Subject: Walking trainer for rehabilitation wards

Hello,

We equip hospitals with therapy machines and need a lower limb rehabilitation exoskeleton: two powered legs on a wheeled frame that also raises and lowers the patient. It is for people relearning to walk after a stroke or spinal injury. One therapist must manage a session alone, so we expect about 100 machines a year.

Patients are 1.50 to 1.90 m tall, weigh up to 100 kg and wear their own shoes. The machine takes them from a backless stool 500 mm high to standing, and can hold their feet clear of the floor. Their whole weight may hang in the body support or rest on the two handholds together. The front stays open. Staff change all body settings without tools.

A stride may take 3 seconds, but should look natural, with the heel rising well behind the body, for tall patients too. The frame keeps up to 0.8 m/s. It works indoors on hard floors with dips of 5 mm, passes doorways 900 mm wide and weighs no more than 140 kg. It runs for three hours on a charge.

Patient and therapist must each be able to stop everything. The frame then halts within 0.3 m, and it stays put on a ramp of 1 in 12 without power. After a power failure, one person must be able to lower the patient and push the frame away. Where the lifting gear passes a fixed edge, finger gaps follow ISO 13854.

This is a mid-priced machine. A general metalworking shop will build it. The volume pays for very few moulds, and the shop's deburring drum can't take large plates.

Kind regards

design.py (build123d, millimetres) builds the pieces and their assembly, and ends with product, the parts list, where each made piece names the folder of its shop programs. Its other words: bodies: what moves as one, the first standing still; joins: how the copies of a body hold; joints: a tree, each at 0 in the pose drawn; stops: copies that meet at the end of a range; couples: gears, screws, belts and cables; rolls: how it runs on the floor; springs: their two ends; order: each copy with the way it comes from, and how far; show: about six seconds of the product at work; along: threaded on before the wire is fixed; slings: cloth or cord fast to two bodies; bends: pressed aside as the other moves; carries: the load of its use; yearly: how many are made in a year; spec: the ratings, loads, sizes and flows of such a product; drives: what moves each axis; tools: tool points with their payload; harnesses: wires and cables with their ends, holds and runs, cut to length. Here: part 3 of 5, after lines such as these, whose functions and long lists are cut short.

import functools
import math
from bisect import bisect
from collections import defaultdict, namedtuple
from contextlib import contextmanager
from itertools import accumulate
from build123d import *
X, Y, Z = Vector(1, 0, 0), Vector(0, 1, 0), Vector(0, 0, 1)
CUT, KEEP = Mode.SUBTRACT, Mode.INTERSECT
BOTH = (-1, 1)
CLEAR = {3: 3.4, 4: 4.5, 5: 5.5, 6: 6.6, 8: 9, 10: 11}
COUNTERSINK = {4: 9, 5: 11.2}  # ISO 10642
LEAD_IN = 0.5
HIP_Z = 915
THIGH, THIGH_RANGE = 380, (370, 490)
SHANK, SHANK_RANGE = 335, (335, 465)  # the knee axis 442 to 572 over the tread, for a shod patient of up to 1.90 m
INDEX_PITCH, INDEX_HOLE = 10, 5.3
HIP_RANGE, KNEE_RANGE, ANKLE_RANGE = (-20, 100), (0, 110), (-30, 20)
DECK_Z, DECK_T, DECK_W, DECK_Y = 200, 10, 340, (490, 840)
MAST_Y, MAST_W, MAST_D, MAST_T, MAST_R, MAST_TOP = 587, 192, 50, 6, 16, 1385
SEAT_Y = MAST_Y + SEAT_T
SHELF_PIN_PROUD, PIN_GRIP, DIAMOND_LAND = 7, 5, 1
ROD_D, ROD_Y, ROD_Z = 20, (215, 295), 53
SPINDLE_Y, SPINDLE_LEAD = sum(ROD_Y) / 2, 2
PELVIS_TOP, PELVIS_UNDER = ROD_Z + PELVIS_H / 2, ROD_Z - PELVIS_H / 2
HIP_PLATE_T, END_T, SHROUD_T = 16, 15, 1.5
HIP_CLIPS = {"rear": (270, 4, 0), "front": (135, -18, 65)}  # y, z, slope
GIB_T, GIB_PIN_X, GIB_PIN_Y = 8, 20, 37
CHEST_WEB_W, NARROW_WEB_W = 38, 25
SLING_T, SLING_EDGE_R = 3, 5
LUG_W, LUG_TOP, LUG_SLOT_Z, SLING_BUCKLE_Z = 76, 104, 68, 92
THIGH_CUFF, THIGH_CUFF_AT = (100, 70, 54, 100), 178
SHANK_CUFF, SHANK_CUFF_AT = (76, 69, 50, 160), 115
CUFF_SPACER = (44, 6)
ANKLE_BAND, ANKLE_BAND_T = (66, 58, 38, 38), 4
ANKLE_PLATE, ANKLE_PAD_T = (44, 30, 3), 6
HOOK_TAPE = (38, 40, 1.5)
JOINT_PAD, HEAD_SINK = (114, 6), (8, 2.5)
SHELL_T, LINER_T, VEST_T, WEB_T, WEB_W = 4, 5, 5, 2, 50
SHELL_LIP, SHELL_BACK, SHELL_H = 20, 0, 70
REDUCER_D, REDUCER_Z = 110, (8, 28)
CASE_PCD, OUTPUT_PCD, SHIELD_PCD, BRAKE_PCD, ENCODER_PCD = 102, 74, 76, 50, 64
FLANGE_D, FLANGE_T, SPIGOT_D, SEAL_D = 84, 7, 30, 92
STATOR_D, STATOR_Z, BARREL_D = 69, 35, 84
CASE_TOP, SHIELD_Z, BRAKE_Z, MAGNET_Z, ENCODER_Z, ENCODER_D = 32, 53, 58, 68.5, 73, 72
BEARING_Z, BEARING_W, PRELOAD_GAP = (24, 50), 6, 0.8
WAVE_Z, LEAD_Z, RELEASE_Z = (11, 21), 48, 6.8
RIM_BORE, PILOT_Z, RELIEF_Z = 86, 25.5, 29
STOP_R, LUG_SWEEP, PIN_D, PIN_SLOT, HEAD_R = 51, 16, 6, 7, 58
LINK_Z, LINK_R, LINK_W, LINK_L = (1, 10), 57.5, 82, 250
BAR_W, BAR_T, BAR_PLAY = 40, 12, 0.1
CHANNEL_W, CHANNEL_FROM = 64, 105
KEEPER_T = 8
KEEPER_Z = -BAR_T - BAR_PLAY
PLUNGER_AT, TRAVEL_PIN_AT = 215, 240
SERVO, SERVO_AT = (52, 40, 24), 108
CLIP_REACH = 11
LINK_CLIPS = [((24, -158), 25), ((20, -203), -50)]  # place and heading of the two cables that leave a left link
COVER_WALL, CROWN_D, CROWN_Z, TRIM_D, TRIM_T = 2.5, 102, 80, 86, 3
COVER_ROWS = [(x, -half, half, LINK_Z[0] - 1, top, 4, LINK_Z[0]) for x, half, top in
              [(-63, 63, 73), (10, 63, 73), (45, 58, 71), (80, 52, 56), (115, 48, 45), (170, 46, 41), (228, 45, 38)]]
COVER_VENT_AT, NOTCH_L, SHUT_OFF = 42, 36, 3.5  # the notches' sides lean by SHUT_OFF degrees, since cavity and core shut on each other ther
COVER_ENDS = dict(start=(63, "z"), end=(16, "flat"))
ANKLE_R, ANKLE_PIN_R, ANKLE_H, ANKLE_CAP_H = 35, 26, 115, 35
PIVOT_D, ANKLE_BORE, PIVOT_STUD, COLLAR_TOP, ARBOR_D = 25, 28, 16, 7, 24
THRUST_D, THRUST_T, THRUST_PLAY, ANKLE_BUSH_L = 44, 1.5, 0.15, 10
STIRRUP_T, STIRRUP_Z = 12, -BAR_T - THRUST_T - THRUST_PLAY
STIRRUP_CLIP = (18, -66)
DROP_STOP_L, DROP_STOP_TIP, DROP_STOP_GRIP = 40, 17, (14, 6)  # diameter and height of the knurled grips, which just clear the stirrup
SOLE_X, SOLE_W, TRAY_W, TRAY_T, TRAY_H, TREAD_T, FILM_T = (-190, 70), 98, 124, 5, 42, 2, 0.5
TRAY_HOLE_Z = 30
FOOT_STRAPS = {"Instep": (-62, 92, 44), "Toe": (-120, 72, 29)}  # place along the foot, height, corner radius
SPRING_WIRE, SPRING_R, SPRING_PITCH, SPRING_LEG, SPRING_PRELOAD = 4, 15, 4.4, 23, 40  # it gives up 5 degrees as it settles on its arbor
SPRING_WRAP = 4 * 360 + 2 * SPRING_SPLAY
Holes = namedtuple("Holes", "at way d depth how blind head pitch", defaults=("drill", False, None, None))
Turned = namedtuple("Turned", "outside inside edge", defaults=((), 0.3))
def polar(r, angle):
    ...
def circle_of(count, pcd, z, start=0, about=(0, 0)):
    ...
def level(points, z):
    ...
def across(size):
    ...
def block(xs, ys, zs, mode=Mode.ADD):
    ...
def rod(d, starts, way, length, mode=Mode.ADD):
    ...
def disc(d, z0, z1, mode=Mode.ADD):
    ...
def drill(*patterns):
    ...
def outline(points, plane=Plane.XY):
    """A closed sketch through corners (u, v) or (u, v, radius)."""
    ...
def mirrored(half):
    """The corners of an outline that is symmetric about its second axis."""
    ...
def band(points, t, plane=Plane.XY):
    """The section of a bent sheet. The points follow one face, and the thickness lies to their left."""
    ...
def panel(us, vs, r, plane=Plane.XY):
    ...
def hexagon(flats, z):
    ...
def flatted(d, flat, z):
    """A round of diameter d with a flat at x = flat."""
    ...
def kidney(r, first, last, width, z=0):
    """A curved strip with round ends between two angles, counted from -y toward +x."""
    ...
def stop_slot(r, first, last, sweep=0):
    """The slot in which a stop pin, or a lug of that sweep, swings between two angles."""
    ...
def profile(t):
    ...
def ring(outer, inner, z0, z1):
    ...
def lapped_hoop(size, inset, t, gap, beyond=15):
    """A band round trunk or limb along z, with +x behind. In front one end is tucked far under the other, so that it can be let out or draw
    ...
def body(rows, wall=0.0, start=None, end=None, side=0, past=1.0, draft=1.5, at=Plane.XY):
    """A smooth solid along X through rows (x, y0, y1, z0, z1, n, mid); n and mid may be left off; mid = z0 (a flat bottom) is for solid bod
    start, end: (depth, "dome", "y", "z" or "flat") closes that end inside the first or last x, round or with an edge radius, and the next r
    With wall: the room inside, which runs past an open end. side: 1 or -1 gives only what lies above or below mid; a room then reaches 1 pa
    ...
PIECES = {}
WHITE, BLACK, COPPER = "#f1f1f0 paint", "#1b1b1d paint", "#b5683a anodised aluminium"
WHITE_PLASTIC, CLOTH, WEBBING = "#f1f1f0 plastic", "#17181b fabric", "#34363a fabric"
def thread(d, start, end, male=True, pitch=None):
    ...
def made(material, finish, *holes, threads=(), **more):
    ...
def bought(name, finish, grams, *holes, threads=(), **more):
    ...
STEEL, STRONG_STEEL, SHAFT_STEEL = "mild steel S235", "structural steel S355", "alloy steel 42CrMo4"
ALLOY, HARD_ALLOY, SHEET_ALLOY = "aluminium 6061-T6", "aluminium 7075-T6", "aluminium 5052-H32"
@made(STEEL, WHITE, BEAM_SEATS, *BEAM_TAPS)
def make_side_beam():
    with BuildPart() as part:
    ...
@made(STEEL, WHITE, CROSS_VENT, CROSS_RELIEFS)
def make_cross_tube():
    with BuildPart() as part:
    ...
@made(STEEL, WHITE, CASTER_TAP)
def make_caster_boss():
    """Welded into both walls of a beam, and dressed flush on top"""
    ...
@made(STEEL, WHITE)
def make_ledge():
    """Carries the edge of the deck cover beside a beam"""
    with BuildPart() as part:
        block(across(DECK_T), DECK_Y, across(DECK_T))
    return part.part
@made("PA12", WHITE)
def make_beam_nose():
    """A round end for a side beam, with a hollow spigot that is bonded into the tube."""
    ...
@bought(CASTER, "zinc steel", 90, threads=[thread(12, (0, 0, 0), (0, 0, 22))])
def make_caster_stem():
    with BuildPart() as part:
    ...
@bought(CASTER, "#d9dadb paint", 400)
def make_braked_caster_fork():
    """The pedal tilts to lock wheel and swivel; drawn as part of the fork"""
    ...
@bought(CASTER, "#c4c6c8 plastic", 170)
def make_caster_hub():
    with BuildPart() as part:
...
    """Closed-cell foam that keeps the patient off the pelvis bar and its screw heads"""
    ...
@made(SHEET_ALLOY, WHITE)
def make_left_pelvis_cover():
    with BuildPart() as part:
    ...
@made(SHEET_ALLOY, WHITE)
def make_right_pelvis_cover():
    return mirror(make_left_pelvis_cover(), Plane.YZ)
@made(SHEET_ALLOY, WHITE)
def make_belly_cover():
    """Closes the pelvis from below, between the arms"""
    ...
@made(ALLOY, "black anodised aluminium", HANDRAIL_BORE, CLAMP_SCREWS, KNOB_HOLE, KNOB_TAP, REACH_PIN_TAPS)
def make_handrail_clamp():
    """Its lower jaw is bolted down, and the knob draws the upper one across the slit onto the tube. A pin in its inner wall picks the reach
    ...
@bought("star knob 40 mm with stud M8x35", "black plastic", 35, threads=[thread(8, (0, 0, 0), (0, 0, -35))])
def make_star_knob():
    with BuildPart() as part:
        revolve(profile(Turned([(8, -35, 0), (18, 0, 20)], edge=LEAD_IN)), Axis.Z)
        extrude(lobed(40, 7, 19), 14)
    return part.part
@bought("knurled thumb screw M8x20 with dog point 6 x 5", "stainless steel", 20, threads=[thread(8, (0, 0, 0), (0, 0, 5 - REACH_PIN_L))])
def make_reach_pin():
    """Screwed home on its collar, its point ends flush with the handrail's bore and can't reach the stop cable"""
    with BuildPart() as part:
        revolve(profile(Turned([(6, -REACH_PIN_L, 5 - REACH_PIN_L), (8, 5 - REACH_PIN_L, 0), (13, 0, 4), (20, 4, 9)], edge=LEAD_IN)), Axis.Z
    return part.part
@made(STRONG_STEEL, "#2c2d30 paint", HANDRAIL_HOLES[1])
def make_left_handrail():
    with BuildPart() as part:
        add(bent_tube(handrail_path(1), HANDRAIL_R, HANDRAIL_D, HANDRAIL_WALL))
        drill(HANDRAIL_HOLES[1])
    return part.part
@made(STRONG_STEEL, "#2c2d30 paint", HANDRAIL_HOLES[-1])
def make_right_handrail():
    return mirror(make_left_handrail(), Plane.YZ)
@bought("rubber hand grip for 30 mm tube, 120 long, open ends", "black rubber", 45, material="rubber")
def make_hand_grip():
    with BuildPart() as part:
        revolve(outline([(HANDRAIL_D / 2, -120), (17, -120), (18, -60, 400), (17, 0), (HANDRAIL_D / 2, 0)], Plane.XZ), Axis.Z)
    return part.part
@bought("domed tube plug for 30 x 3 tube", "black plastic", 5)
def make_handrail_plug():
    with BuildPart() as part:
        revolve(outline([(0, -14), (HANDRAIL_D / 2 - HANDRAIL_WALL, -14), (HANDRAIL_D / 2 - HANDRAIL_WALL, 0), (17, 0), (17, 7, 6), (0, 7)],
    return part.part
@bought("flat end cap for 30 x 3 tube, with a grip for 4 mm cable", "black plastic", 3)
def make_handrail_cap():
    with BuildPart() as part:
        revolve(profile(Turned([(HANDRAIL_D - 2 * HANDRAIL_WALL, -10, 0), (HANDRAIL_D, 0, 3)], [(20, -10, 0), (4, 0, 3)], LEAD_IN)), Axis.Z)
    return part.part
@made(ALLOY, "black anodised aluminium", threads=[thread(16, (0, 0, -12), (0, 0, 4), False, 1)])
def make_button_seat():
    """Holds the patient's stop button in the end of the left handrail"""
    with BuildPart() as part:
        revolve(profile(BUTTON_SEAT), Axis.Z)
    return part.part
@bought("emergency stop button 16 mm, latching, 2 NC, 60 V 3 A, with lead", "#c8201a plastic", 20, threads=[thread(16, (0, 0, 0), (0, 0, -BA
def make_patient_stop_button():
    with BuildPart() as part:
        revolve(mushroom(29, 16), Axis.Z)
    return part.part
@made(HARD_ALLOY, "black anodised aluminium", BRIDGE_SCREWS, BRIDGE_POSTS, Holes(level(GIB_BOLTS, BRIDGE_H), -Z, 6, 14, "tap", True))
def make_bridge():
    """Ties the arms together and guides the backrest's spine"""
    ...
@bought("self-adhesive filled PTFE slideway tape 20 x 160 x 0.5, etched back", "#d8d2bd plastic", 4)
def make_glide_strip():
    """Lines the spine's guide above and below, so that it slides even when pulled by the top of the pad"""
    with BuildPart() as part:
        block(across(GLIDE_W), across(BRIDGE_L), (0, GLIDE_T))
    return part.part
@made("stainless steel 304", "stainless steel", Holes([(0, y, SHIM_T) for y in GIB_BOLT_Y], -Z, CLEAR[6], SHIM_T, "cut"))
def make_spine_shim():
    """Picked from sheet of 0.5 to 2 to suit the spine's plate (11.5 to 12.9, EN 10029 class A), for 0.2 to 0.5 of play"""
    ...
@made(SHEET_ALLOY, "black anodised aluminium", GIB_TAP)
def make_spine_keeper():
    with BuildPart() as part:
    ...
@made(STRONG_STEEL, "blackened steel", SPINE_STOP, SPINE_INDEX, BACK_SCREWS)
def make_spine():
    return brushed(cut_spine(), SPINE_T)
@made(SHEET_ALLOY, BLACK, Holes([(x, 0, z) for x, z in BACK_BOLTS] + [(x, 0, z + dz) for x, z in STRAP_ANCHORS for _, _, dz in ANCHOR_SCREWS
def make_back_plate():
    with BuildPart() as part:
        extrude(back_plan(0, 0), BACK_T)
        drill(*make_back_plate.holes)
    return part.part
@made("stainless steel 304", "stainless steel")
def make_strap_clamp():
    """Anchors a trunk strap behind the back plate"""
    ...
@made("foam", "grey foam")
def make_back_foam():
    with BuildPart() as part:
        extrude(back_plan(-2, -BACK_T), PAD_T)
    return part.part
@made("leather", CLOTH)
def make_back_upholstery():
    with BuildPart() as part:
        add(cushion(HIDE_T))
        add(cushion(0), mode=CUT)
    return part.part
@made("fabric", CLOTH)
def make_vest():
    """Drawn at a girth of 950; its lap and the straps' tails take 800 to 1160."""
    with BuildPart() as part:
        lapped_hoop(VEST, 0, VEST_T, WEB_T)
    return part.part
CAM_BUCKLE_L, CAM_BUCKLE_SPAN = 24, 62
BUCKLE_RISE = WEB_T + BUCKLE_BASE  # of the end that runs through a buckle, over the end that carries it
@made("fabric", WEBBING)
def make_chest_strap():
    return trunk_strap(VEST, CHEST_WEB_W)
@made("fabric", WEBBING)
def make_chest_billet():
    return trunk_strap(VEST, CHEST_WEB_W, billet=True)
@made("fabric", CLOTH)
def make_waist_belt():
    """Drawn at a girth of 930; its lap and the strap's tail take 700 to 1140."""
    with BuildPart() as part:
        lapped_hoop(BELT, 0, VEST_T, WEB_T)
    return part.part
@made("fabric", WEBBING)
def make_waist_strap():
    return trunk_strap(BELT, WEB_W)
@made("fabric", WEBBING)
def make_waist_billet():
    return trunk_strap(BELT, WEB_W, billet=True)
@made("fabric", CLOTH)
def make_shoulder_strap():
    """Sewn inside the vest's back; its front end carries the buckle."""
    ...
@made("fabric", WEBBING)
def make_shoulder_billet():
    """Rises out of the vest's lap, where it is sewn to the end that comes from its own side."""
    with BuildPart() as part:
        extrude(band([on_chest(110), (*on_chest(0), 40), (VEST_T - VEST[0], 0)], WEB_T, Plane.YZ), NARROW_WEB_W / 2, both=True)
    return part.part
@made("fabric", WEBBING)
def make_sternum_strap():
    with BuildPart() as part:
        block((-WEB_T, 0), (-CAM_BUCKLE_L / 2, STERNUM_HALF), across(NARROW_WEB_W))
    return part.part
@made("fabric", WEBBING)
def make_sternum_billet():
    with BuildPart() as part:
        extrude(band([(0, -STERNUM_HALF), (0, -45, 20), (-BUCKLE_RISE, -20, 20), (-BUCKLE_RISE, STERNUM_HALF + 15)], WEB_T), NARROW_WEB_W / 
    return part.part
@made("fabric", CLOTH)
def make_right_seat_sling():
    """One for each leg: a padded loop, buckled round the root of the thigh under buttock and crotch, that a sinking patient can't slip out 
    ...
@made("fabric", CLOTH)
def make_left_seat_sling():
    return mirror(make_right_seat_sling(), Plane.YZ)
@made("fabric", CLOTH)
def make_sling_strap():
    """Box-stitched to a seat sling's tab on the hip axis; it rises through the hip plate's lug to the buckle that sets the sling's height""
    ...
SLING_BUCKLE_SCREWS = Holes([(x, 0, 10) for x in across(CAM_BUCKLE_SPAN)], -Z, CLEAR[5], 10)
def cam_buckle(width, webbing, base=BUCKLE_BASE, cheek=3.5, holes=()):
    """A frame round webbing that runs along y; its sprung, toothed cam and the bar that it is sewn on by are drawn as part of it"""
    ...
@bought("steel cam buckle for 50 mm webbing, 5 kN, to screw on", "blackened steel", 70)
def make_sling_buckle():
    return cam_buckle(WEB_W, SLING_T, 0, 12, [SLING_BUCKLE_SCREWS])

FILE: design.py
@bought("steel cam buckle for 50 mm webbing, 5 kN, to sew on", "blackened steel", 60)
def make_loop_buckle():
    return cam_buckle(WEB_W, SLING_T)


@bought("cam buckle for 50 mm webbing, 1.5 kN, to sew on", "#4a4c50 plastic", 16)
def make_cuff_buckle():
    """Closes the waist strap too."""
    return cam_buckle(WEB_W, WEB_T)


@bought("cam buckle for 38 mm webbing, 1.2 kN, to sew on", "#4a4c50 plastic", 13)
def make_buckle():
    return cam_buckle(CHEST_WEB_W, WEB_T)


@bought("cam buckle for 25 mm webbing, 0.8 kN, to sew on", "#4a4c50 plastic", 8)
def make_narrow_buckle():
    return cam_buckle(NARROW_WEB_W, WEB_T)


PLUNGER = "spring-loaded indexing plunger M8, pin 5, stroke 6"
PLUNGER_STROKE = 6


def plunger_body(reach):
    with BuildPart() as part:
        disc(8, 0.5 - reach, 0)
        extrude(hexagon(10, 0), 10)
        disc(5.04, -reach, 10, CUT)
    return part.part


def plunger_pin(reach):
    with BuildPart() as part:
        revolve(outline([(0, -reach - 5), (2, -reach - 5), (2.5, -reach - 4.5), (2.5, 10), (5, 10), (5, 17), (9, 20), (9, 26, 3), (0, 26)], Plane.XZ), Axis.Z)
    return part.part


CHANNEL_WALL = (CHANNEL_W - BAR_W) / 2


@bought(PLUNGER + ", long", "blackened steel", 10, threads=[thread(8, (0, 0, 0), (0, 0, 0.5 - CHANNEL_WALL))])
def make_leg_plunger_body():
    return plunger_body(CHANNEL_WALL)


@bought(PLUNGER + ", long", "black plastic", 10, material="steel C45")
def make_leg_plunger_pin():
    return plunger_pin(CHANNEL_WALL)


@bought(PLUNGER + ", short", "blackened steel", 8, threads=[thread(8, (0, 0, 0), (0, 0, 0.5 - GIB_T))])
def make_back_plunger_body():
    return plunger_body(GIB_T)


@bought(PLUNGER + ", short", "black plastic", 9, material="steel C45")
def make_back_plunger_pin():
    return plunger_pin(GIB_T)


# ---------------------------------------------------------------- joint drive, the same at hips and knees

CASE_BOLTS, OUTPUT_BOLTS = circle_of(12, CASE_PCD, 0, 15), circle_of(12, OUTPUT_PCD, 0, 15)
SHIELD_BOLTS, BRAKE_BOLTS = circle_of(4, SHIELD_PCD, 0, 45), circle_of(3, BRAKE_PCD, 0, 30)
KEEPER_BOLTS = [(s * (CHANNEL_W + BAR_W) / 4, -y) for s in BOTH for y in (135, 190, 240)]
COVER_BOLTS = [(s * x, -y) for s in BOTH for x, y in ((41, 66), (37, 182))]


def link_clip(k, s):
    """Where a clip stands on a link of side s; its x points the way the cable leaves, or against it on the right."""
    (x, y), heading = LINK_CLIPS[k]
    return Pos(s * x, y, LINK_Z[1]) * Rot(0, 0, s * heading) * Pos(0, -CLIP_REACH, 0)


COVER_SCREWS = Holes(level(COVER_BOLTS, LINK_Z[0]), Z, CLEAR[3], LINK_Z[1] - LINK_Z[0], head=(6, 3))
PLUNGER_TAPS = {s: Holes([(s * CHANNEL_W / 2, -PLUNGER_AT, -BAR_T / 2)], X * -s, 8, CHANNEL_WALL, "tap") for s in BOTH}
LINK_HOLES = [Holes([(0, 0, REDUCER_Z[0])], -Z, SEAL_D, 7, "bore"),
              Holes(level(CASE_BOLTS, REDUCER_Z[0]), -Z, 4, 7, "tap"),
              Holes([(0, -TRAVEL_PIN_AT, LINK_Z[1])], -Z, PIN_D - 0.02, 10, "ream"),
              Holes([(x, -SERVO_AT, LINK_Z[1]) for x, _ in SERVO_SCREWS], -Z, 3, 10, "tap"),
              Holes([link_clip(0, s).position for s in BOTH], -Z, 4, 8, "tap", True),
              Holes([link_clip(1, s).position for s in BOTH], -Z, 4, 10, "tap"),
              Holes(level(KEEPER_BOLTS, KEEPER_Z), Z, 4, 10, "tap", True), COVER_SCREWS, *PLUNGER_TAPS.values()]


@made(ALLOY, COPPER, *LINK_HOLES)
def make_drive_link():
    """The upper half of a thigh or shank: a seat for the reducer, the lug that ends the joint's range, and a channel for the sliding bar."""
    with BuildPart() as part:
        with BuildSketch(Plane.XY.offset(LINK_Z[0])):
            Circle(LINK_R)
            add(outline(mirrored([(CHANNEL_W / 2, -LINK_L), (CHANNEL_W / 2, -203, 10), (LINK_W / 2, -192, 10), (LINK_W / 2, -110, 100), polar(LINK_R, -8.7)])))
        extrude(amount=LINK_Z[1] - LINK_Z[0])
        extrude(kidney(STOP_R, *across(LUG_SWEEP), PIN_D, LINK_Z[0]), 8, dir=-Z)
        block(across(CHANNEL_W), (-LINK_L, -CHANNEL_FROM), (KEEPER_Z, LINK_Z[0]))
        block(across(BAR_W + 2 * BAR_PLAY), (-LINK_L, -CHANNEL_FROM), (KEEPER_Z, BAR_PLAY), CUT)
        disc(REDUCER_D + 0.1, REDUCER_Z[0], LINK_Z[1], CUT)
        drill(*LINK_HOLES)
    return part.part


REDUCER = "flat hat-type strain wave reducer, size 25, 100:1, with crossed roller bearing, 12 x M4 on both rings, wave generator hub bored 11 D to order, 47 Nm rated, 110 Nm peak"
SPLINE_TAPS = Holes(level(OUTPUT_BOLTS, FLANGE_T), Z, 4, 13, "tap")


@bought(REDUCER, "steel", 480)
def make_flexspline():
    """The hat-shaped flexspline with the outer ring of the crossed roller bearing."""
    low, high = REDUCER_Z
    with BuildPart() as part:
        revolve(outline([(43, low), (REDUCER_D / 2, low), (REDUCER_D / 2, high), (30.5, high), (30.5, 10), (31.2, 10), (31.2, 26), (RIM_BORE / 2, 26), (43, 19), (46, 16), (43, 13)], Plane.XZ), Axis.Z)
        drill(Holes(level(CASE_BOLTS, high), -Z, CLEAR[4], high - low))
    return part.part


@bought(REDUCER, "steel", 310, SPLINE_TAPS)
def make_circular_spline():
    """The circular spline, which is also the inner ring of the crossed roller bearing."""
    with BuildPart() as part:
        revolve(outline([(31.5, FLANGE_T), (42.95, FLANGE_T), (42.95, 13), (45.95, 16), (42.95, 19), (42.95, 23), (31.5, 23)], Plane.XZ), Axis.Z)
        drill(SPLINE_TAPS)
    return part.part


WAVE_SEAT, BRAKE_SEAT = (11, 4.8), (10, 4.4)  # diameter, and the flat's distance from the axis


@bought(REDUCER, "steel", 120)
def make_wave_generator():
    with BuildPart() as part:
        revolve(profile(Turned([(60.8, WAVE_Z[0], 18), (19, 18, WAVE_Z[1])])), Axis.Z)
        extrude(flatted(WAVE_SEAT[0], WAVE_SEAT[1] + 0.02, WAVE_Z[0]), 10, mode=CUT)
    return part.part


OUTPUT_FLANGE = Turned([(SPIGOT_D - 0.03, -4, 0), (FLANGE_D, 0, FLANGE_T), (62.97, FLANGE_T, 9.5)], [(4.03, -4, 9.5)])
FLANGE_HOLES = Holes(OUTPUT_BOLTS, Z, CLEAR[4], FLANGE_T)


@made(HARD_ALLOY, "aluminium", FLANGE_HOLES)
def make_output_flange():
    with BuildPart() as part:
        revolve(profile(OUTPUT_FLANGE), Axis.Z)
        drill(FLANGE_HOLES)
    return part.part


@bought("rotary lip seal 84 x 92 x 4, NBR", "black rubber", 6, material="rubber NBR")
def make_output_seal():
    with BuildPart() as part:
        revolve(outline([(SEAL_D / 2, 0), (SEAL_D / 2, 4), (44.8, 4), (44.8, 1.2), (43.6, 1.2), (43, 3.6), (FLANGE_D / 2, 3.6), (FLANGE_D / 2, 2.8), (42.8, 0)], Plane.XZ), Axis.Z)
    return part.part


MOTOR_HOUSING = Turned([(32, 22.5, PILOT_Z), (REDUCER_D + 4, PILOT_Z, CASE_TOP), (BARREL_D, CASE_TOP, SHIELD_Z)],
                       [(20.5, 22.5, BEARING_Z[0]), (24.02, BEARING_Z[0], 31), (66, 31, STATOR_Z), (STATOR_D + 0.04, STATOR_Z, SHIELD_Z)])
HOUSING_RECESSES = [(REDUCER_D + 0.03, REDUCER_Z[1]), (RIM_BORE, RELIEF_Z)]  # diameter, floor
CASE_SCREWS = Holes(level(CASE_BOLTS, CASE_TOP), -Z, CLEAR[4], CASE_TOP - REDUCER_Z[1])


@made(HARD_ALLOY, "aluminium", CASE_SCREWS, Holes(level(SHIELD_BOLTS, SHIELD_Z), -Z, 3, 7, "tap", True), Holes([(0, -BARREL_D / 2, LEAD_Z)], Y, 7, 9))
def make_motor_housing():
    """Its lip centres on the reducer's rigid rim, and its face stands 1 clear of the flexspline's diaphragm.
    The bearing that places the rotor is bonded into its seat, and takes the wave generator's thrust both ways"""
    with BuildPart() as part:
        revolve(profile(MOTOR_HOUSING), Axis.Z)
        for d, floor in HOUSING_RECESSES:
            revolve(ring(d, MOTOR_HOUSING.outside[0][0], PILOT_Z, floor), Axis.Z, mode=CUT)
        chamfer([e for e in part.edges().filter_by(GeomType.CIRCLE) if abs(e.radius - REDUCER_D / 2) < 0.1 and e.arc_center.Z < PILOT_Z + 0.1], LEAD_IN)
        drill(*make_motor_housing.holes)
    return part.part


@bought("rubber grommet 5 x 7 x 8", "black rubber", 0.3, material="rubber")
def make_lead_grommet():
    with BuildPart() as part:
        revolve(profile(Turned([(7, -8, 0), (9, 0, 1.2)], [(5, -8, 1.2)])), Axis.Z)
    return part.part


SHIELD_LIP_Z = BEARING_Z[1] + BEARING_W + PRELOAD_GAP
END_SHIELD = Turned([(30, 49, 51.5), (STATOR_D, 51.5, SHIELD_Z), (BARREL_D, SHIELD_Z, BRAKE_Z)], [(24.01, 49, SHIELD_LIP_Z), (20.5, SHIELD_LIP_Z, BRAKE_Z)])
SHIELD_SCREWS = Holes(level(SHIELD_BOLTS, BRAKE_Z), -Z, CLEAR[3], BRAKE_Z - SHIELD_Z)
ENCODER_POSTS = Holes(level(ENCODER_HOLES.at, BRAKE_Z), -Z, 3, 6.5, "tap")


@made(HARD_ALLOY, "aluminium", SHIELD_SCREWS, ENCODER_POSTS, Holes(level(BRAKE_BOLTS, BRAKE_Z), -Z, 3, 6.5, "tap"))
def make_end_shield():
    with BuildPart() as part:
        revolve(profile(END_SHIELD), Axis.Z)
        drill(*make_end_shield.holes)
    return part.part


SHAFT_TOP = MAGNET_Z + 2
GROUND_SEATS = [(WAVE_SEAT[0] + 0.02, *WAVE_Z), (12.01, WAVE_Z[1], 30), (12.01, BEARING_Z[1], BRAKE_Z + 1)]
ROTOR_SHAFT = Turned([*GROUND_SEATS[:2], (15, 30, 32), (28, 32, 34), (23.96, 34, 46), (15, 46, BEARING_Z[1]),
                      GROUND_SEATS[2], (BRAKE_SEAT[0] - 0.03, BRAKE_Z + 1, SHAFT_TOP)], [(5.5, WAVE_Z[0], SHAFT_TOP)])
SHAFT_FLATS = [(WAVE_SEAT[1], WAVE_Z), (BRAKE_SEAT[1], (BRAKE_Z + 1, SHAFT_TOP))]


@made("stainless steel 303", "stainless steel")
def make_rotor_shaft():
    """Not magnetic, so that it leaves the field of the output magnet in its bore alone."""
    with BuildPart() as part:
        revolve(profile(ROTOR_SHAFT), Axis.Z)
        for flat, span in SHAFT_FLATS:
            block((flat, 8), across(12), span, CUT)
    return part.part


MOTOR = "frameless brushless servo motor 69 x 10, 48 V 250 W, 0.66 Nm at 6 A, 2 Nm peak"


@bought(MOTOR, "copper", 190)
def make_motor_stator():
    with BuildPart() as part:
        revolve(profile(Turned([(63, 31.5, STATOR_Z), (STATOR_D, STATOR_Z, 45), (63, 45, 50.5)], [(45, 31.5, STATOR_Z), (42, STATOR_Z, 45), (45, 45, 50.5)])), Axis.Z)
    return part.part


@bought(MOTOR, "nickel", 60)
def make_motor_rotor():
    return plain_ring(41, 24, 34, 46)


@bought("BEARING 6901", "steel", 4)
def make_rotor_bearing_inner():
    return bearing_ring(12, 15.2, BEARING_W)


@bought("BEARING 6901", "steel", 7)
def make_rotor_bearing_outer():
    return bearing_ring(24, 15.3, BEARING_W)


@bought("wave spring washer 19 x 23.7 for bearing preload, 30 N", "blackened steel", 0.4, material="spring steel")
def make_preload_washer():
    """Presses on the rotor's floating bearing; drawn flat at its fitted height"""
    return plain_ring(23.7, 19, 0, PRELOAD_GAP)


BRAKE = "spring-applied brake 48 V 6 W, 1 Nm, with hand release"
BRAKE_SCREWS = Holes(level(BRAKE_BOLTS, 1.5), -Z, CLEAR[3], 1.5)
RELEASE_TAPS = {s: Holes([(s * 21.5, 0, RELEASE_Z)], X * -s, 4, 8, "tap") for s in BOTH}


@bought(BRAKE, "blackened steel", 90, *RELEASE_TAPS.values())
def make_brake_magnet():
    with BuildPart() as part:
        revolve(profile(Turned([(57, 0, 1.5), (43, 1.5, 10)], [(17, 0, 1.5), (38, 1.5, 3.7), (17, 3.7, 10)], 0)), Axis.Z)
        drill(BRAKE_SCREWS, *RELEASE_TAPS.values())
    return part.part


@bought("brake release lever M4 x 50 with knob", "black plastic", 8, threads=[thread(4, (0, 0, 0), (0, 0, -6))], material="steel C45")
def make_release_lever():
    """Pulled outward, it opens the brake without power, and the joint turns by hand with 11 Nm. The yoke that it tilts is drawn as part of the brake"""
    with BuildPart() as part:
        revolve(outline([(0, -6), (2, -6), (2, 0), (2.5, 0), (2.5, 37), (6, 39), (6, 50, 4), (0, 50)], Plane.XZ), Axis.Z)
    return part.part


@bought(BRAKE, "steel", 15)
def make_brake_disc():
    with BuildPart() as part:
        revolve(profile(Turned([(15, 1, 1.6), (36, 1.6, 3.6), (15, 3.6, MAGNET_Z - BRAKE_Z)], edge=0)), Axis.Z)
        extrude(flatted(BRAKE_SEAT[0], BRAKE_SEAT[1] + 0.02, 0), 12, mode=CUT)
    return part.part


POLE_WHEEL_D = 32
ROTOR_SENSOR_R = POLE_WHEEL_D / 2 + 1.5  # where the wheel gives 60 to 100 mT, and the output magnet 1


@bought("encoder pole wheel, bore 10: NdFeB ring 32 x 22 x 1.5 with 10 axial poles, on a steel disc", "nickel", 11)
def make_rotor_magnet():
    with BuildPart() as part:
        revolve(profile(Turned([(POLE_WHEEL_D, 0, 1), (13, 1, 2)], [(BRAKE_SEAT[0], 0, 2)], 0)), Axis.Z)
        revolve(ring(POLE_WHEEL_D, 22, 1, 2.5), Axis.Z)
    return part.part


ENCODER_ROD = (4, MAGNET_Z + 4)  # diameter, length


@made("stainless steel 304", "stainless steel")
def make_encoder_rod():
    """Brings the output's angle through the hollow rotor shaft to the encoder board."""
    with BuildPart() as part:
        disc(ENCODER_ROD[0], 0, ENCODER_ROD[1])
    return part.part


@bought("encoder magnet 4 x 2, NdFeB, magnetised across its diameter", "nickel", 0.2)
def make_output_magnet():
    with BuildPart() as part:
        disc(4, 0, 2)
    return part.part


COVER_INSERTS = Holes(level(COVER_BOLTS, LINK_Z[1]), Z, 4, 5, "cut")

def cover_form(wall):
    """The skin of a left cover with its crown, or the room inside it."""
    r, ledge, hub = CROWN_D / 2 - wall, CROWN_Z - TRIM_T - wall, TRIM_D / 2 - 0.15 - wall
    head, tail = -COVER_ROWS[0][0] - 0.6 - wall, -COVER_ROWS[-1][0] + 0.2 + wall
    brow = (r, ledge, wall / 2) if wall else (r, ledge)  # outside, the trim ring's seat runs to the edge
    with BuildPart() as part:
        add(body(COVER_ROWS, wall, side=1, at=Plane((0, 0, 0), x_dir=-Y, z_dir=Z), **COVER_ENDS))
        extrude(outline([(head, -1), (head - 2, CROWN_Z), (tail + 2, CROWN_Z), (tail, -1)], Plane.YZ), CROWN_D, both=True, mode=KEEP)  # draft at both ends
        revolve(outline([(0, 40), (r + 3, 40), brow, (hub, ledge), (hub - 0.1, CROWN_Z - wall, 1), (0, CROWN_Z - wall)], Plane.XZ), Axis.Z)
    return part.part


def cover_notch(half, top, plane, *r):
    """The core's block for a notch in the rim, of that half width at its top. Its sides and its far end lean."""
    lean = (top + 2) * math.tan(math.radians(SHUT_OFF))
    with BuildPart() as part:
        extrude(outline(mirrored([(half + lean, -2), (half, top, *r)]), plane), NOTCH_L + lean)
        extrude(outline([(0, -2), (NOTCH_L + lean, -2), (NOTCH_L, top), (0, top)], Plane(plane.origin, x_dir=plane.z_dir, z_dir=-plane.x_dir)), half + lean, both=True, mode=KEEP)
    return part.part


def cover_rooms():
    """The room round the four cored bosses of a left cover, and the notches for the link, the vent and the cables."""
    room, upright = cover_form(COVER_WALL), (Align.CENTER, Align.CENTER, Align.MIN)
    with BuildPart() as part:
        add(room)
        with BuildPart(mode=CUT):
            with Locations(*COVER_INSERTS.at):
                Cone(3.6, 4.2, 60, align=upright)
                Cone(1.95, 1.35, 60, align=upright, mode=CUT)
            drill(COVER_INSERTS)
    return [part.part, cover_notch(CHANNEL_W / 2 + 0.4, LINK_Z[1] + 0.4, Plane.XZ.offset(200)),
            cover_notch(2.9, 26, Plane((-40, -COVER_VENT_AT, 0), x_dir=-Y, z_dir=-X), 2.5),
            *(cover_notch(6.9, 22, Plane((x, y, 0), x_dir=polar(1, heading + 90), z_dir=polar(1, heading)), 6) for (x, y), heading in LINK_CLIPS)]


RELEASE_PORTS = {s: Holes([(s * (CROWN_D / 2 + 3), 0, BRAKE_Z + RELEASE_Z)], X * -s, 9, 9) for s in BOTH}


@made("ABS V0", WHITE_PLASTIC, RELEASE_PORTS[1])
def make_left_leg_cover():
    skin, rooms = cover_form(0), cover_rooms()
    with BuildPart() as part:
        add(skin)
        for room in rooms:
            add(room, mode=CUT)
        drill(RELEASE_PORTS[1])
    return part.part


@made("ABS V0", WHITE_PLASTIC, RELEASE_PORTS[-1])
def make_right_leg_cover():
    return mirror(make_left_leg_cover(), Plane.YZ)


@made(SHEET_ALLOY, COPPER)
def make_trim_ring():
    """A metal rim that takes knocks at the widest place of the leg."""
    return plain_ring(CROWN_D, TRIM_D, 0, TRIM_T)


KEEPER_SCREWS = Holes(level(KEEPER_BOLTS, -KEEPER_T), Z, CLEAR[4], KEEPER_T, head=(8, 4.2))
CUFF_BOLT_X = 12


@made(ALLOY, "black anodised aluminium", KEEPER_SCREWS, Holes([(s * CUFF_BOLT_X, -y, -KEEPER_T) for s in BOTH for y in (THIGH_CUFF_AT, SHANK_CUFF_AT)], Z, 5, KEEPER_T, "tap"))
def make_keeper():
    """Closes a link's channel and carries the cuff."""
    with BuildPart() as part:
        extrude(panel(across(CHANNEL_W), (-LINK_L, -CHANNEL_FROM), 4), -KEEPER_T)
        drill(*make_keeper.holes)
    return part.part


@bought("spring thrust screw M8x12 with acetal pad", "blackened steel", 3, threads=[thread(8, (0, 0, 0), (0, 0, -11))])
def make_thrust_screw():
    """Takes the play out of a sliding bar."""
    with BuildPart() as part:
        revolve(profile(Turned([(6, -CHANNEL_WALL, -11), (8, -11, 0)])), Axis.Z)
        extrude(hexagon(4, 0), -3, mode=CUT)
    return part.part


# ---------------------------------------------------------------- plates of the leg: +x is behind, and they are turned over for the right side

def head_holes(t):
    """The screw holes are counterbored from both faces, since either may face the patient."""
    return (Holes(level(OUTPUT_BOLTS, t / 2), -Z, CLEAR[4], t, head=HEAD_SINK), Holes(level(OUTPUT_BOLTS, -t / 2), Z, *HEAD_SINK, "counterbore"),
            Holes([(0, 0, t / 2)], -Z, SPIGOT_D, t, "bore"))


def headed(r, points):
    """An outline that is blended into a round head at the origin."""
    with BuildSketch() as sketch:
        Circle(r)
        add(outline(points))
        straight = [v for e in sketch.edges().filter_by(GeomType.LINE) for v in e.vertices()]
        fillet([v for v in straight if abs(math.hypot(v.X, v.Y) - r) < 0.01], 10)
    return sketch.sketch


def index_holes(lengths):
    return Holes([(-BAR_W / 2, length - PLUNGER_AT, 0) for length in range(lengths[0], lengths[1] + 1, INDEX_PITCH)], X, INDEX_HOLE, 7, blind=True)


def sliding_bar(r, lengths):
    """A bar with a head, and the slot that ends its travel in the link above."""
    with BuildSketch() as sketch:
        add(headed(r, mirrored([(BAR_W / 2, 0), (BAR_W / 2, lengths[0] - HEAD_R - 2, 4)])))
        with Locations((0, sum(lengths) / 2 - TRAVEL_PIN_AT)):
            SlotOverall(lengths[1] - lengths[0] + PIN_D, PIN_SLOT, rotation=90, mode=CUT)
    return sketch.sketch


HIP_FACE, LUG_SLOT = HIP_PLATE_T / 2, (0, LUG_SLOT_Z + PIN_SLOT / 2, 0)


def milled_hip_plate():
    front, rear, top, neck = ROD_Y[0] - 24, ROD_Y[1] + 24, PELVIS_TOP - 2, PELVIS_UNDER - 6
    lug = [(LUG_W / 2, neck), (LUG_W / 2, LUG_TOP, 7), (-LUG_W / 2, LUG_TOP, 7), (-LUG_W / 2, 0)]
    with BuildPart() as part:
        extrude(headed(HEAD_R, [(0, -28), (240, -28, 40), (rear, neck, 15), (rear, top, 5), (front, top, 5), (front, neck, 9), *lug]), HIP_FACE, both=True)
        with BuildSketch(), Locations(LUG_SLOT):
            SlotCenterToCenter(WEB_W, PIN_SLOT)
        extrude(amount=HIP_FACE, both=True, mode=CUT)
        extrude(stop_slot(STOP_R, -HIP_RANGE[1], -HIP_RANGE[0], LUG_SWEEP), HIP_FACE, both=True, mode=CUT)
        drill(*make_hip_plate.holes)
    return part.part


@made(HARD_ALLOY, "black anodised aluminium", *head_holes(HIP_PLATE_T),
      Holes([(y, ROD_Z, HIP_FACE) for y in ROD_Y], -Z, 32, HIP_PLATE_T, "bore"),
      Holes([(SPINDLE_Y, ROD_Z, HIP_FACE)], -Z, 22, HIP_PLATE_T, "bore"),
      Holes([(y + u, ROD_Z + v, HIP_FACE) for y in ROD_Y for u, v, _ in BUSHING_HOLES.at], -Z, 5, HIP_PLATE_T, "tap"),
      Holes([(u, SLING_BUCKLE_Z, HIP_FACE) for u, _, _ in SLING_BUCKLE_SCREWS.at], -Z, 5, HIP_PLATE_T, "tap"),
      Holes([(SPINDLE_Y, ROD_Z + v, HIP_FACE) for _, v, _ in WIDTH_NUT_HOLES.at] + level(HIP_CLIPS.values(), HIP_FACE), -Z, 4, HIP_PLATE_T, "tap"))
def make_hip_plate():
    """The slot for the sling strap is rounded over on both faces."""
    with BuildPart() as part:
        add(milled_hip_plate())
        mouths = [face.inner_wires().sort_by_distance(LUG_SLOT)[0] for face in part.faces().sort_by(SortBy.AREA)[-2:]]
        fillet([edge for mouth in mouths for edge in mouth.edges()], SLING_EDGE_R)
    return part.part


@made(HARD_ALLOY, COPPER, *head_holes(BAR_T), index_holes(THIGH_RANGE))
def make_thigh_slide():
    with BuildPart() as part:
        extrude(sliding_bar(HEAD_R, THIGH_RANGE), BAR_T / 2, both=True)
        extrude(stop_slot(STOP_R, *KNEE_RANGE, LUG_SWEEP), BAR_T / 2, both=True, mode=CUT)
        drill(*make_thigh_slide.holes)
    return part.part


ANKLE_CAP_BOLTS = [(s * (ANKLE_R - 6), 0) for s in BOTH]
DROP_STOP_TAP = Holes([(ANKLE_R, -ANKLE_PIN_R, 0)], -X, 6, ANKLE_R - 1, "tap")


@made(HARD_ALLOY, "black anodised aluminium", index_holes(SHANK_RANGE), Holes([(0, 0, BAR_T / 2)], -Z, ANKLE_BORE, BAR_T, "bore"),
      Holes([(0, ANKLE_PIN_R, BAR_T / 2)], -Z, PIN_D - 0.02, BAR_T, "ream"), Holes(level(ANKLE_CAP_BOLTS, BAR_T / 2), -Z, 3, BAR_T, "tap"), DROP_STOP_TAP)
def make_shank_slide():
    with BuildPart() as part:
        extrude(sliding_bar(ANKLE_R, SHANK_RANGE), BAR_T / 2, both=True)
        extrude(outline([(0, 0), (0, -ANKLE_R), (ANKLE_R, -ANKLE_R, 3), (ANKLE_R, 0)]), BAR_T / 2, both=True)
        extrude(stop_slot(ANKLE_PIN_R, -ANKLE_RANGE[1], -ANKLE_RANGE[0]), BAR_T / 2, both=True, mode=CUT)
        drill(*make_shank_slide.holes)
    return part.part


@made("foam", "black foam")
def make_joint_pad():
    """Covers the sunk screw heads, and keeps fingers out of the stop's slot"""
    with BuildPart() as part:
        disc(JOINT_PAD[0], 0, JOINT_PAD[1])
    return part.part


# ---------------------------------------------------------------- ankle and foot

@bought("wrapped plain bush 25 x 28 x 10, steel with PTFE lining", "bronze", 9)
def make_ankle_bush():
    """Ends 1 inside each face of the slide, so that it never lifts a thrust washer"""
    with BuildPart() as part:
        revolve(profile(Turned([(ANKLE_BORE + 0.04, *across(ANKLE_BUSH_L))], [(PIVOT_D + 0.03, *across(ANKLE_BUSH_L))])), Axis.Z)
    return part.part


@bought("thrust washer 26 x 44 x 1.5, steel with PTFE lining", "bronze", 11)
def make_ankle_thrust_washer():
    """One on each side of the shank slide takes the foot's tilting moment: 11 MPa with the whole patient on one foot"""
    return plain_ring(THRUST_D, PIVOT_D + 1, 0, THRUST_T)


PIVOT_THREAD, COLLAR_Z = (STIRRUP_Z - STIRRUP_T, STIRRUP_Z - 1.6), THRUST_T + THRUST_PLAY
PIVOT_FLATS = (19, (26, 30))  # across, span
ANKLE_PIVOT = Turned([(PIVOT_STUD, *PIVOT_THREAD), (PIVOT_STUD - 1.4, PIVOT_THREAD[1], STIRRUP_Z), (PIVOT_D - 0.04, STIRRUP_Z, COLLAR_Z),
                      (THRUST_D, COLLAR_Z, COLLAR_TOP), (ARBOR_D, COLLAR_TOP, PIVOT_FLATS[1][1])])


@made(SHAFT_STEEL, "blackened steel", threads=[thread(PIVOT_STUD, (0, 0, PIVOT_THREAD[0]), (0, 0, PIVOT_THREAD[1]), pitch=1)])
def make_ankle_pivot():
    """A shoulder pin: its collar and the stirrup straddle the shank slide like a fork, and its head is the spring's arbor"""
    with BuildPart() as part:
        revolve(profile(ANKLE_PIVOT), Axis.Z)
        for s in BOTH:
            block((s * PIVOT_FLATS[0] / 2, s * ARBOR_D / 2), across(ARBOR_D), PIVOT_FLATS[1], CUT)
    return part.part


@made("spring steel", "blackened steel")
def make_ankle_spring():
    """Lifts the toe with 3.9 Nm when the foot is square, of which plate and shod foot take 1.4"""
    with BuildPart() as part:
        with BuildLine() as path:
            coil = Helix(SPRING_PITCH, SPRING_PITCH * SPRING_WRAP / 360, SPRING_R)
            first = Line(coil @ 0 - Y * SPRING_LEG, coil @ 0)
            Line(coil @ 1, coil @ 1 + polar(SPRING_LEG, SPRING_WRAP + 90))
        with BuildSketch(Plane(first @ 0, z_dir=first % 0)):
            Circle(SPRING_WIRE / 2)
        sweep(path=path.wire(), is_frenet=True)
    return part.part


ANKLE_CAP_SCREWS = Holes(level(ANKLE_CAP_BOLTS, ANKLE_CAP_H), -Z, CLEAR[3], ANKLE_CAP_H, "cut", head=(6.2, ANKLE_CAP_H - 4))


@made("PA12", "black plastic")
def make_ankle_cap():
    skin = [(ANKLE_R, 0), (ANKLE_R, ANKLE_CAP_H, 8), (0, ANKLE_CAP_H)]
    with BuildPart() as part:
        revolve(band(skin, 2.5, Plane.XZ), Axis.Z)
        rod(9, level(ANKLE_CAP_BOLTS, 0), Z, ANKLE_CAP_H)
        revolve(outline([(0, 0), *skin], Plane.XZ), Axis.Z, mode=KEEP)
        drill(ANKLE_CAP_SCREWS)
    return part.part


@bought(f"knurled thumb screw M6x{DROP_STOP_L}, head 14 x 6", "stainless steel", 16, threads=[thread(6, (0, 0, 0), (0, 0, -DROP_STOP_L))])
def make_drop_stop_screw():
    """Limits the foot's drop, and is set by hand"""
    d, height = DROP_STOP_GRIP
    with BuildPart() as part:
        revolve(profile(Turned([(6, -DROP_STOP_L, 0), (d, 0, height)], edge=LEAD_IN)), Axis.Z)
    return part.part


@bought("knurled thumb nut M6, 14 x 6", "stainless steel", 6, threads=[thread(6, (0, 0, 0), (0, 0, DROP_STOP_GRIP[1]), False)])
def make_drop_stop_nut():
    d, height = DROP_STOP_GRIP
    with BuildPart() as part:
        revolve(profile(Turned([(d, 0, height)], [(6, 0, height)], LEAD_IN)), Axis.Z)
    return part.part


TRAY_BOLT_X = (-22, 0, 22)
TRAY_BOLT_Y = TRAY_HOLE_Z - ANKLE_H
ANKLE_BAND_X = 14


@made(HARD_ALLOY, "black anodised aluminium", Holes([(0, 0, STIRRUP_T / 2)], -Z, PIVOT_STUD, STIRRUP_T, "tap", pitch=1),
      Holes([(0, -ANKLE_PIN_R, STIRRUP_T / 2)], -Z, PIN_D - 0.02, STIRRUP_T, "ream"),
      Holes([(x, TRAY_BOLT_Y, STIRRUP_T / 2) for x in TRAY_BOLT_X], -Z, 5, STIRRUP_T, "tap"),
      Holes(level([STIRRUP_CLIP, (-ANKLE_BAND_X, 0), (ANKLE_BAND_X, 0)], STIRRUP_T / 2), -Z, 4, STIRRUP_T, "tap"))
def make_stirrup():
    with BuildPart() as part:
        extrude(outline(mirrored([(34, 10 - ANKLE_H, 8), (34, 42 - ANKLE_H, 20), (23, -35, 30), (23, 23, 22)])), STIRRUP_T / 2, both=True)
        drill(*make_stirrup.holes)
    return part.part


def sole_plan(inset=0):
    toe, heel, half = SOLE_X[0] + inset, SOLE_X[1] - inset, SOLE_W / 2 - inset
    return outline([(toe, -half, 42), (heel, -half, 28), (heel, half, 28), (toe, half, 42)])


TRAY_BOLTS = {s: Holes([(x, s * TRAY_W / 2, TRAY_HOLE_Z) for x in TRAY_BOLT_X], Y * -s, CLEAR[5], TRAY_T, "cut") for s in BOTH}
STRAP_TAPS = [Holes([(x, s * TRAY_W / 2, TRAY_HOLE_Z) for x, *_ in FOOT_STRAPS.values()], Y * -s, 5, TRAY_T, "tap") for s in BOTH]


@made(SHEET_ALLOY, BLACK, *STRAP_TAPS)
def make_foot_plate():
    half = TRAY_W / 2
    with BuildPart() as part:
        extrude(band([(-half, TRAY_H), (-half, 0, 2.5 * TRAY_T), (half, 0, 2.5 * TRAY_T), (half, TRAY_H)], TRAY_T, Plane.YZ), -SOLE_X[0], both=True)
        extrude(outline([(-142, 0), (36, 0), (36, TRAY_H, 10), (-142, TRAY_H, 10)], Plane.XZ), half, both=True, mode=KEEP)
        extrude(sole_plan(), TRAY_T)
        drill(*TRAY_BOLTS.values(), *STRAP_TAPS)
    return part.part


@made("rubber", "black rubber")
def make_tread():
    with BuildPart() as part:
        extrude(sole_plan(1), TREAD_T)
    return part.part


@bought("film force sensor insole, heel and toe zones, with lead", "black plastic", 12)
def make_foot_sensor():
    with BuildPart() as part:
        extrude(sole_plan(1), FILM_T)
        block((SOLE_X[1] - 2, SOLE_X[1] + 6), across(14), (0, FILM_T))
        block((SOLE_X[1], SOLE_X[1] + 6), across(14), (0, 6))
    return part.part


def foot_strap(name, flap=False):
    """The strap comes from one side of the plate and carries hook tape; the flap, of loop-faced webbing, comes from the other and laps over it."""
    (_, height, r), half, over = FOOT_STRAPS[name], TRAY_W / 2 + WEB_T, HOOK_TAPE[2] + WEB_T
    if flap:
        path = [(half, 16), (half, height + over, r), (-half - over, height + over, r + over), (-half - over, TRAY_H - 3)]
    else:
        path = [(HOOK_TAPE[1] / 2, height), (-half, height, r), (-half, 16)]
    with BuildPart() as part:
        extrude(band(path, WEB_T, Plane.YZ), HOOK_TAPE[0] / 2, both=True)
        rod(CLEAR[5], [(0, -half, TRAY_HOLE_Z)], Y, 2 * half, CUT)
    return part.part


@made("fabric", CLOTH)
def make_instep_strap():
    return foot_strap("Instep")


@made("fabric", CLOTH)
def make_instep_flap():
    return foot_strap("Instep", flap=True)


@made("fabric", CLOTH)
def make_toe_strap():
    return foot_strap("Toe")


@made("fabric", CLOTH)
def make_toe_flap():
    return foot_strap("Toe", flap=True)


@bought("sew-on hook tape of a hook-and-loop fastener, 38 x 40", CLOTH, 1, material="fabric")
def make_hook_tape():
    with BuildPart() as part:
        extrude(panel(across(HOOK_TAPE[0]), across(HOOK_TAPE[1]), 3), HOOK_TAPE[2])
    return part.part


# ---------------------------------------------------------------- cuffs: the limb runs along z, and +y is the link's side

ANKLE_BAND_SCREWS = Holes([(s * ANKLE_BAND_X, 0, ANKLE_PLATE[2]) for s in BOTH], -Z, CLEAR[4], ANKLE_PLATE[2], head=(COUNTERSINK[4], 0))


@made("fabric", CLOTH)
def make_ankle_band():
    """Loop-faced; hook tape on its outer end closes the lap."""
    with BuildPart() as part:
        lapped_hoop(ANKLE_BAND, 0, ANKLE_BAND_T, HOOK_TAPE[2], beyond=3)
        rod(CLEAR[4], [(x, ANKLE_BAND[1], 0) for x, _, _ in ANKLE_BAND_SCREWS.at], -Y, ANKLE_BAND_T, CUT)
    return part.part


@made(SHEET_ALLOY, "aluminium", ANKLE_BAND_SCREWS)
def make_ankle_plate():
    """Clamps the band to the stirrup, with its screws flush"""
    with BuildPart() as part:
        extrude(panel(across(ANKLE_PLATE[0]), across(ANKLE_PLATE[1]), 8), ANKLE_PLATE[2])
        drill(ANKLE_BAND_SCREWS)
    return part.part


@made("foam", "black foam")
def make_ankle_pad():
    """Cushions the outer ankle bone"""
    with BuildPart() as part:
        extrude(panel(across(ANKLE_PLATE[0] + 4), across(ANKLE_BAND[3]), 10), ANKLE_PAD_T)
    return part.part


def cuff_screws(size):
    return Holes([(s * CUFF_BOLT_X, size[1] - SHELL_T, 0) for s in BOTH], Y, CLEAR[5], SHELL_T, head=(COUNTERSINK[5], 0))


def cuff_shell(size):
    """Backs the limb outside and behind only: the inner side and the front are soft, and open as far as the limb needs."""
    a, b, r, _ = size
    with BuildPart() as part:
        extrude(band([(a, SHELL_BACK), (a, b, r), (-SHELL_LIP, b)], SHELL_T), SHELL_H / 2, both=True)
        fillet(part.edges().filter_by(Axis.Y).group_by(Axis.X)[0] + part.edges().filter_by(Axis.X).group_by(Axis.Y)[0], 12)
        drill(cuff_screws(size))
    return part.part


def cuff_wrap(size):
    with BuildPart() as part:
        lapped_hoop(size, SHELL_T, LINER_T, 2.5, beyond=35)
    return part.part


CUFF_BOSS_D = 10


def cuff_strap(size):
    """From its buckle in front once round limb and shell, and on through the buckle in a long tail. It lies shut in between shell and spacer, so no pull reaches the wrap's glue."""
    a, b, r = (v + WEB_T for v in size[:3])
    front, side, soft_r = SHELL_T - a, SHELL_T - b, r - SHELL_T
    tail = [(front - BUCKLE_RISE, b, soft_r), (front - BUCKLE_RISE, side - BUCKLE_RISE, soft_r + BUCKLE_RISE), (a - r, side - BUCKLE_RISE)]
    with BuildPart() as part:
        extrude(band([(front, CAM_BUCKLE_L / 2), (front, side, soft_r), (a, side, soft_r), (a, b, r), *tail], WEB_T), WEB_W / 2, both=True)
        rod(CUFF_BOSS_D, [(x, b, 0) for x, _, _ in cuff_screws(size).at], -Y, WEB_T, CUT)
    return part.part


@made(SHEET_ALLOY, BLACK, cuff_screws(THIGH_CUFF))
def make_thigh_shell():
    return cuff_shell(THIGH_CUFF)


@made("fabric", CLOTH)
def make_thigh_wrap():
    return cuff_wrap(THIGH_CUFF)


@made("fabric", WEBBING)
def make_thigh_strap():
    return cuff_strap(THIGH_CUFF)


@made(SHEET_ALLOY, BLACK, cuff_screws(SHANK_CUFF))
def make_shank_shell():
    return cuff_shell(SHANK_CUFF)


@made("fabric", CLOTH)
def make_shank_wrap():
    return cuff_wrap(SHANK_CUFF)


@made("fabric", WEBBING)
def make_shank_strap():
    return cuff_strap(SHANK_CUFF)


SPACER_HOLES = Holes([(s * CUFF_BOLT_X, 0, 0) for s in BOTH], Z, CLEAR[5], CUFF_SPACER[1])


@made(ALLOY, "black anodised aluminium", SPACER_HOLES)
def make_cuff_spacer():
    """The shell stands on its two lands and two bosses, and the strap runs in the groove between"""
    width, t = CUFF_SPACER
    with BuildPart() as part:
        extrude(panel(across(width), across(SHELL_H), 3), t)
        block(across(width), across(WEB_W + 1), (0, WEB_T), CUT)
        rod(CUFF_BOSS_D, SPACER_HOLES.at, Z, WEB_T)
        drill(SPACER_HOLES)
    return part.part


# ---------------------------------------------------------------- standard parts

STANDARDS = {"Cap screw": "ISO4762", "Button screw": "ISO7380", "Countersunk screw": "ISO10642", "Set screw": "ISO4026", "Dowel": "ISO2338", "Hardened dowel": "hardened dowel pin DIN 6325,", "Nut": "ISO4032",
             "Washer": "ISO7089", "Insert": "INSERT", "Buffer": "FOOT", "Spacer": "hexagon spacer, male and female,"}
CAP_HEAD = {3: (5.5, 2.5), 4: (7, 3), 5: (8.5, 4), 6: (10, 5), 8: (13, 6), 10: (16, 8)}  # diameter, key
BUTTON_HEAD = {3: (5.7, 2), 4: (7.6, 2.5), 5: (9.5, 3), 6: (10.5, 4), 8: (14, 5)}
NUT = {12: (18, 10.8)}  # flats, height
WASHER = {5: (5.3, 10, 1), 10: (10.5, 20, 2)}  # bore, diameter, thickness
SPACER_FLATS, SPACER_STUD = {3: 5.5, 4: 8}, 5


def standard_sizes(name):
    kind, _, size = name.rpartition(" ")
    d, length = (*map(int, size.lstrip("M").split("x")), 0)[:2]
    return kind, size, d, length


def spacer_bore(d, length):
    return min(3 * d, length - 1)


def standard_entry(name):
    kind, size, d, length = standard_sizes(name)
    entry = {"bought": f"{STANDARDS[kind]} {size}"}
    if kind == "Spacer":
        entry |= {"finish": "zinc steel", "material": "free-cutting steel 11SMnPb30",
                  "threads": [thread(d, (0, 0, 0), (0, 0, -SPACER_STUD)), thread(d, (0, 0, length), (0, 0, length - spacer_bore(d, length)), False)]}
    elif kind == "Hardened dowel":
        entry |= {"finish": "steel", "material": "bearing steel 100Cr6"}
    return entry


@functools.cache
def make_standard(name):
    kind, _, d, length = standard_sizes(name)
    r = d / 2
    shank = [(0, -length), (0.8 * r, -length), (r, 0.2 * r - length), (r, 0)]
    with BuildPart() as part:
        if kind == "Cap screw":
            head, key = CAP_HEAD[d]
            revolve(outline([*shank, (head / 2, 0), (head / 2, 0.9 * d), (0.45 * head, d), (0, d)], Plane.XZ), Axis.Z)
            extrude(hexagon(key, d), -0.55 * d, mode=CUT)
        elif kind == "Button screw":
            head, key = BUTTON_HEAD[d]
            revolve(outline([*shank, (head / 2, 0), (head / 2, 0.1 * d), (0.4 * head, 0.34 * d), (0.24 * head, 0.55 * d), (0, 0.55 * d)], Plane.XZ), Axis.Z)
            extrude(hexagon(key, 0.55 * d), -0.35 * d, mode=CUT)
        elif kind == "Countersunk screw":
            head = COUNTERSINK[d] / 2
            revolve(outline([*shank[:-1], (r, r - head), (head, 0), (0, 0)], Plane.XZ), Axis.Z)
            extrude(hexagon(BUTTON_HEAD[d][1], 0), -0.4 * d, mode=CUT)
        elif kind == "Set screw":
            revolve(outline([*shank, (0, 0)], Plane.XZ), Axis.Z)
            extrude(hexagon(r, 0), -r, mode=CUT)
        elif kind in ("Dowel", "Hardened dowel"):
            revolve(profile(Turned([(d, 0, length)], edge=LEAD_IN)), Axis.Z)
        elif kind == "Nut":
            extrude(hexagon(NUT[d][0], 0), NUT[d][1])
            disc(d, 0, d, CUT)
        elif kind == "Washer":
            bore, outer, t = WASHER[d]
            revolve(ring(outer, bore, 0, t), Axis.Z)
        elif kind == "Insert":
            revolve(ring(d + 1, d, -length, 0), Axis.Z)
        elif kind == "Buffer":
            disc(d, -length, 0)
        else:
            extrude(hexagon(SPACER_FLATS[d], 0), length)
            disc(d, -SPACER_STUD, 0)
            disc(d, length - spacer_bore(d, length), length, CUT)
    return part.part


# ---------------------------------------------------------------- putting it together

PLACES, PLACE_OF, BODIES = defaultdict(list), {}, defaultdict(list, frame=[])
ORDER, JOINS, JOINTS, STOPS, COUPLES, SPRINGS, DRIVES, WHEELS, SLINGS, BENDS = [[]], [], [], [], [], [], [], [], [], []
BODY = ["frame"]


def point(place, *at):
    return [round(v, 3) for v in (place * Pos(*at or (0, 0, 0))).position]


def along(place, way):
    return [round(v, 6) for v in ((place * Pos(Vector(way))).position - place.position).normalized()]


def facing(at, way, x=None):
    return Plane(at, x_dir=x, z_dir=way).location


def seats(place, holes, over=0):
    """Where the heads of a pattern's screws bear, with something of thickness over under them."""
    sunk = holes.head[1] if holes.head else 0
    return [place * facing(Vector(p) + holes.way * (sunk - over), -holes.way) for p in holes.at]

def copy(piece, place, body=None):
    title = getattr(piece, "piece", piece)
    if title not in PIECES:
        PIECES[title] = standard_entry(title)
    PLACES[title].append(place)
    name = f"{title}-{len(PLACES[title])}"
    PLACE_OF[name] = place
    BODIES[body or BODY[-1]].append(name)
    return name


def step(names, way=Z, travel=60):
    ORDER[-1].append({"put": list(names)} | ({"from": list(way), "travel": travel} if ORDER[-1] else {}))
    return names


def join(how, name, *others):
    JOINS.extend([name, other, how] for other in others)


def put(piece, place, way=Z, travel=60, **joined):
    """One copy in a step of its own; it comes from way, in its own frame."""
    name, = step([copy(piece, place)], along(place, way), travel)
    for how, others in joined.items():
        join(how, name, *([others] if isinstance(others, str) else others))
    return name


def thread_in(piece, place, *sewn_to):
    """A strap that is threaded through its slot or buckle."""
    name = copy(piece, place)
    ORDER[-1].append({"put": [name], "in_place": "threaded"})
    join("sew", name, *sewn_to)
    return name


def fasten(name, place, holes, over=0, beyond=8):
    """Screws and nuts in metal get medium thread locker, which the joins leave out"""
    places = seats(place, holes, over)
    return step([copy(name, p) for p in places], along(places[0], Z), standard_sizes(name)[3] + beyond)


def fasten_on_washers(name, place, holes, over=0):
    d = standard_sizes(name)[2]
    fasten(f"Washer M{d}", place, holes, over)
    fasten(name, place, holes, over + WASHER[d][2])


def dowel(place, holes, into, proud=SHELF_PIN_PROUD, second=None):
    """A pair of pins, pressed through from behind until they stand proud of the holes' mouths."""
    first = f"Dowel {PIN_D}x{proud + PIN_GRIP}"
    pins = [copy(pin, place * facing(Vector(p) - holes.way * proud, holes.way, X)) for pin, p in zip((first, second or first), holes.at)]
    join("press", into, *step(pins, along(place, holes.way), 25))


def clip(piece, place, screw):
    name = put(piece, place, Z, 12)
    fasten(screw, place, CLIP_HOLE)
    return name


def panel_part(piece, place, wall):
    name = put(piece, place, Z, BARREL_L + 5)
    put(make_panel_nut, place * Pos(0, 0, -wall - 5), -Z, BARREL_L)
    return name


@contextmanager
def aside(name, way=None, travel=None, path=None):
    ORDER.append([])
    yield
    steps = ORDER.pop()
    ORDER[-1].append({"group": name, "steps": steps})
    if path:
        ORDER[-1].append({"put": ["@" + name], "path": path})
    else:
        step(["@" + name], way, travel)


@contextmanager
def on(body):
    BODY.append(body)
    yield
    BODY.pop()


def joint(name, kind, parent, child, at, axis, span=None, now=0, **more):
    JOINTS.append({"name": name, "type": kind, "on": parent, "moves": child, "at": list(at), "axis": list(axis), **({"range": [v - now for v in span]} if span else {}), **more})


def stops(name, *pairs):
    """What meets at the two ends of a joint's range."""
    span = next(j["range"] for j in JOINTS if j["name"] == name)
    STOPS.extend({"joint": name, "at": at, "between": list(pair)} for at, pair in zip(span, (pairs[0], pairs[-1])))


MAST = Pos(0, MAST_Y, 0)
LIFT_SEAT = Pos(0, SEAT_Y, 0)
DECK = MAST * Pos(0, 0, DECK_Z)
PELVIS = Pos(0, 0, HIP_Z)
SPINDLE_AXIS = PELVIS * Pos(0, SPINDLE_Y, ROD_Z)
WIRED = {}  # the copies that the harnesses end on, or are held by
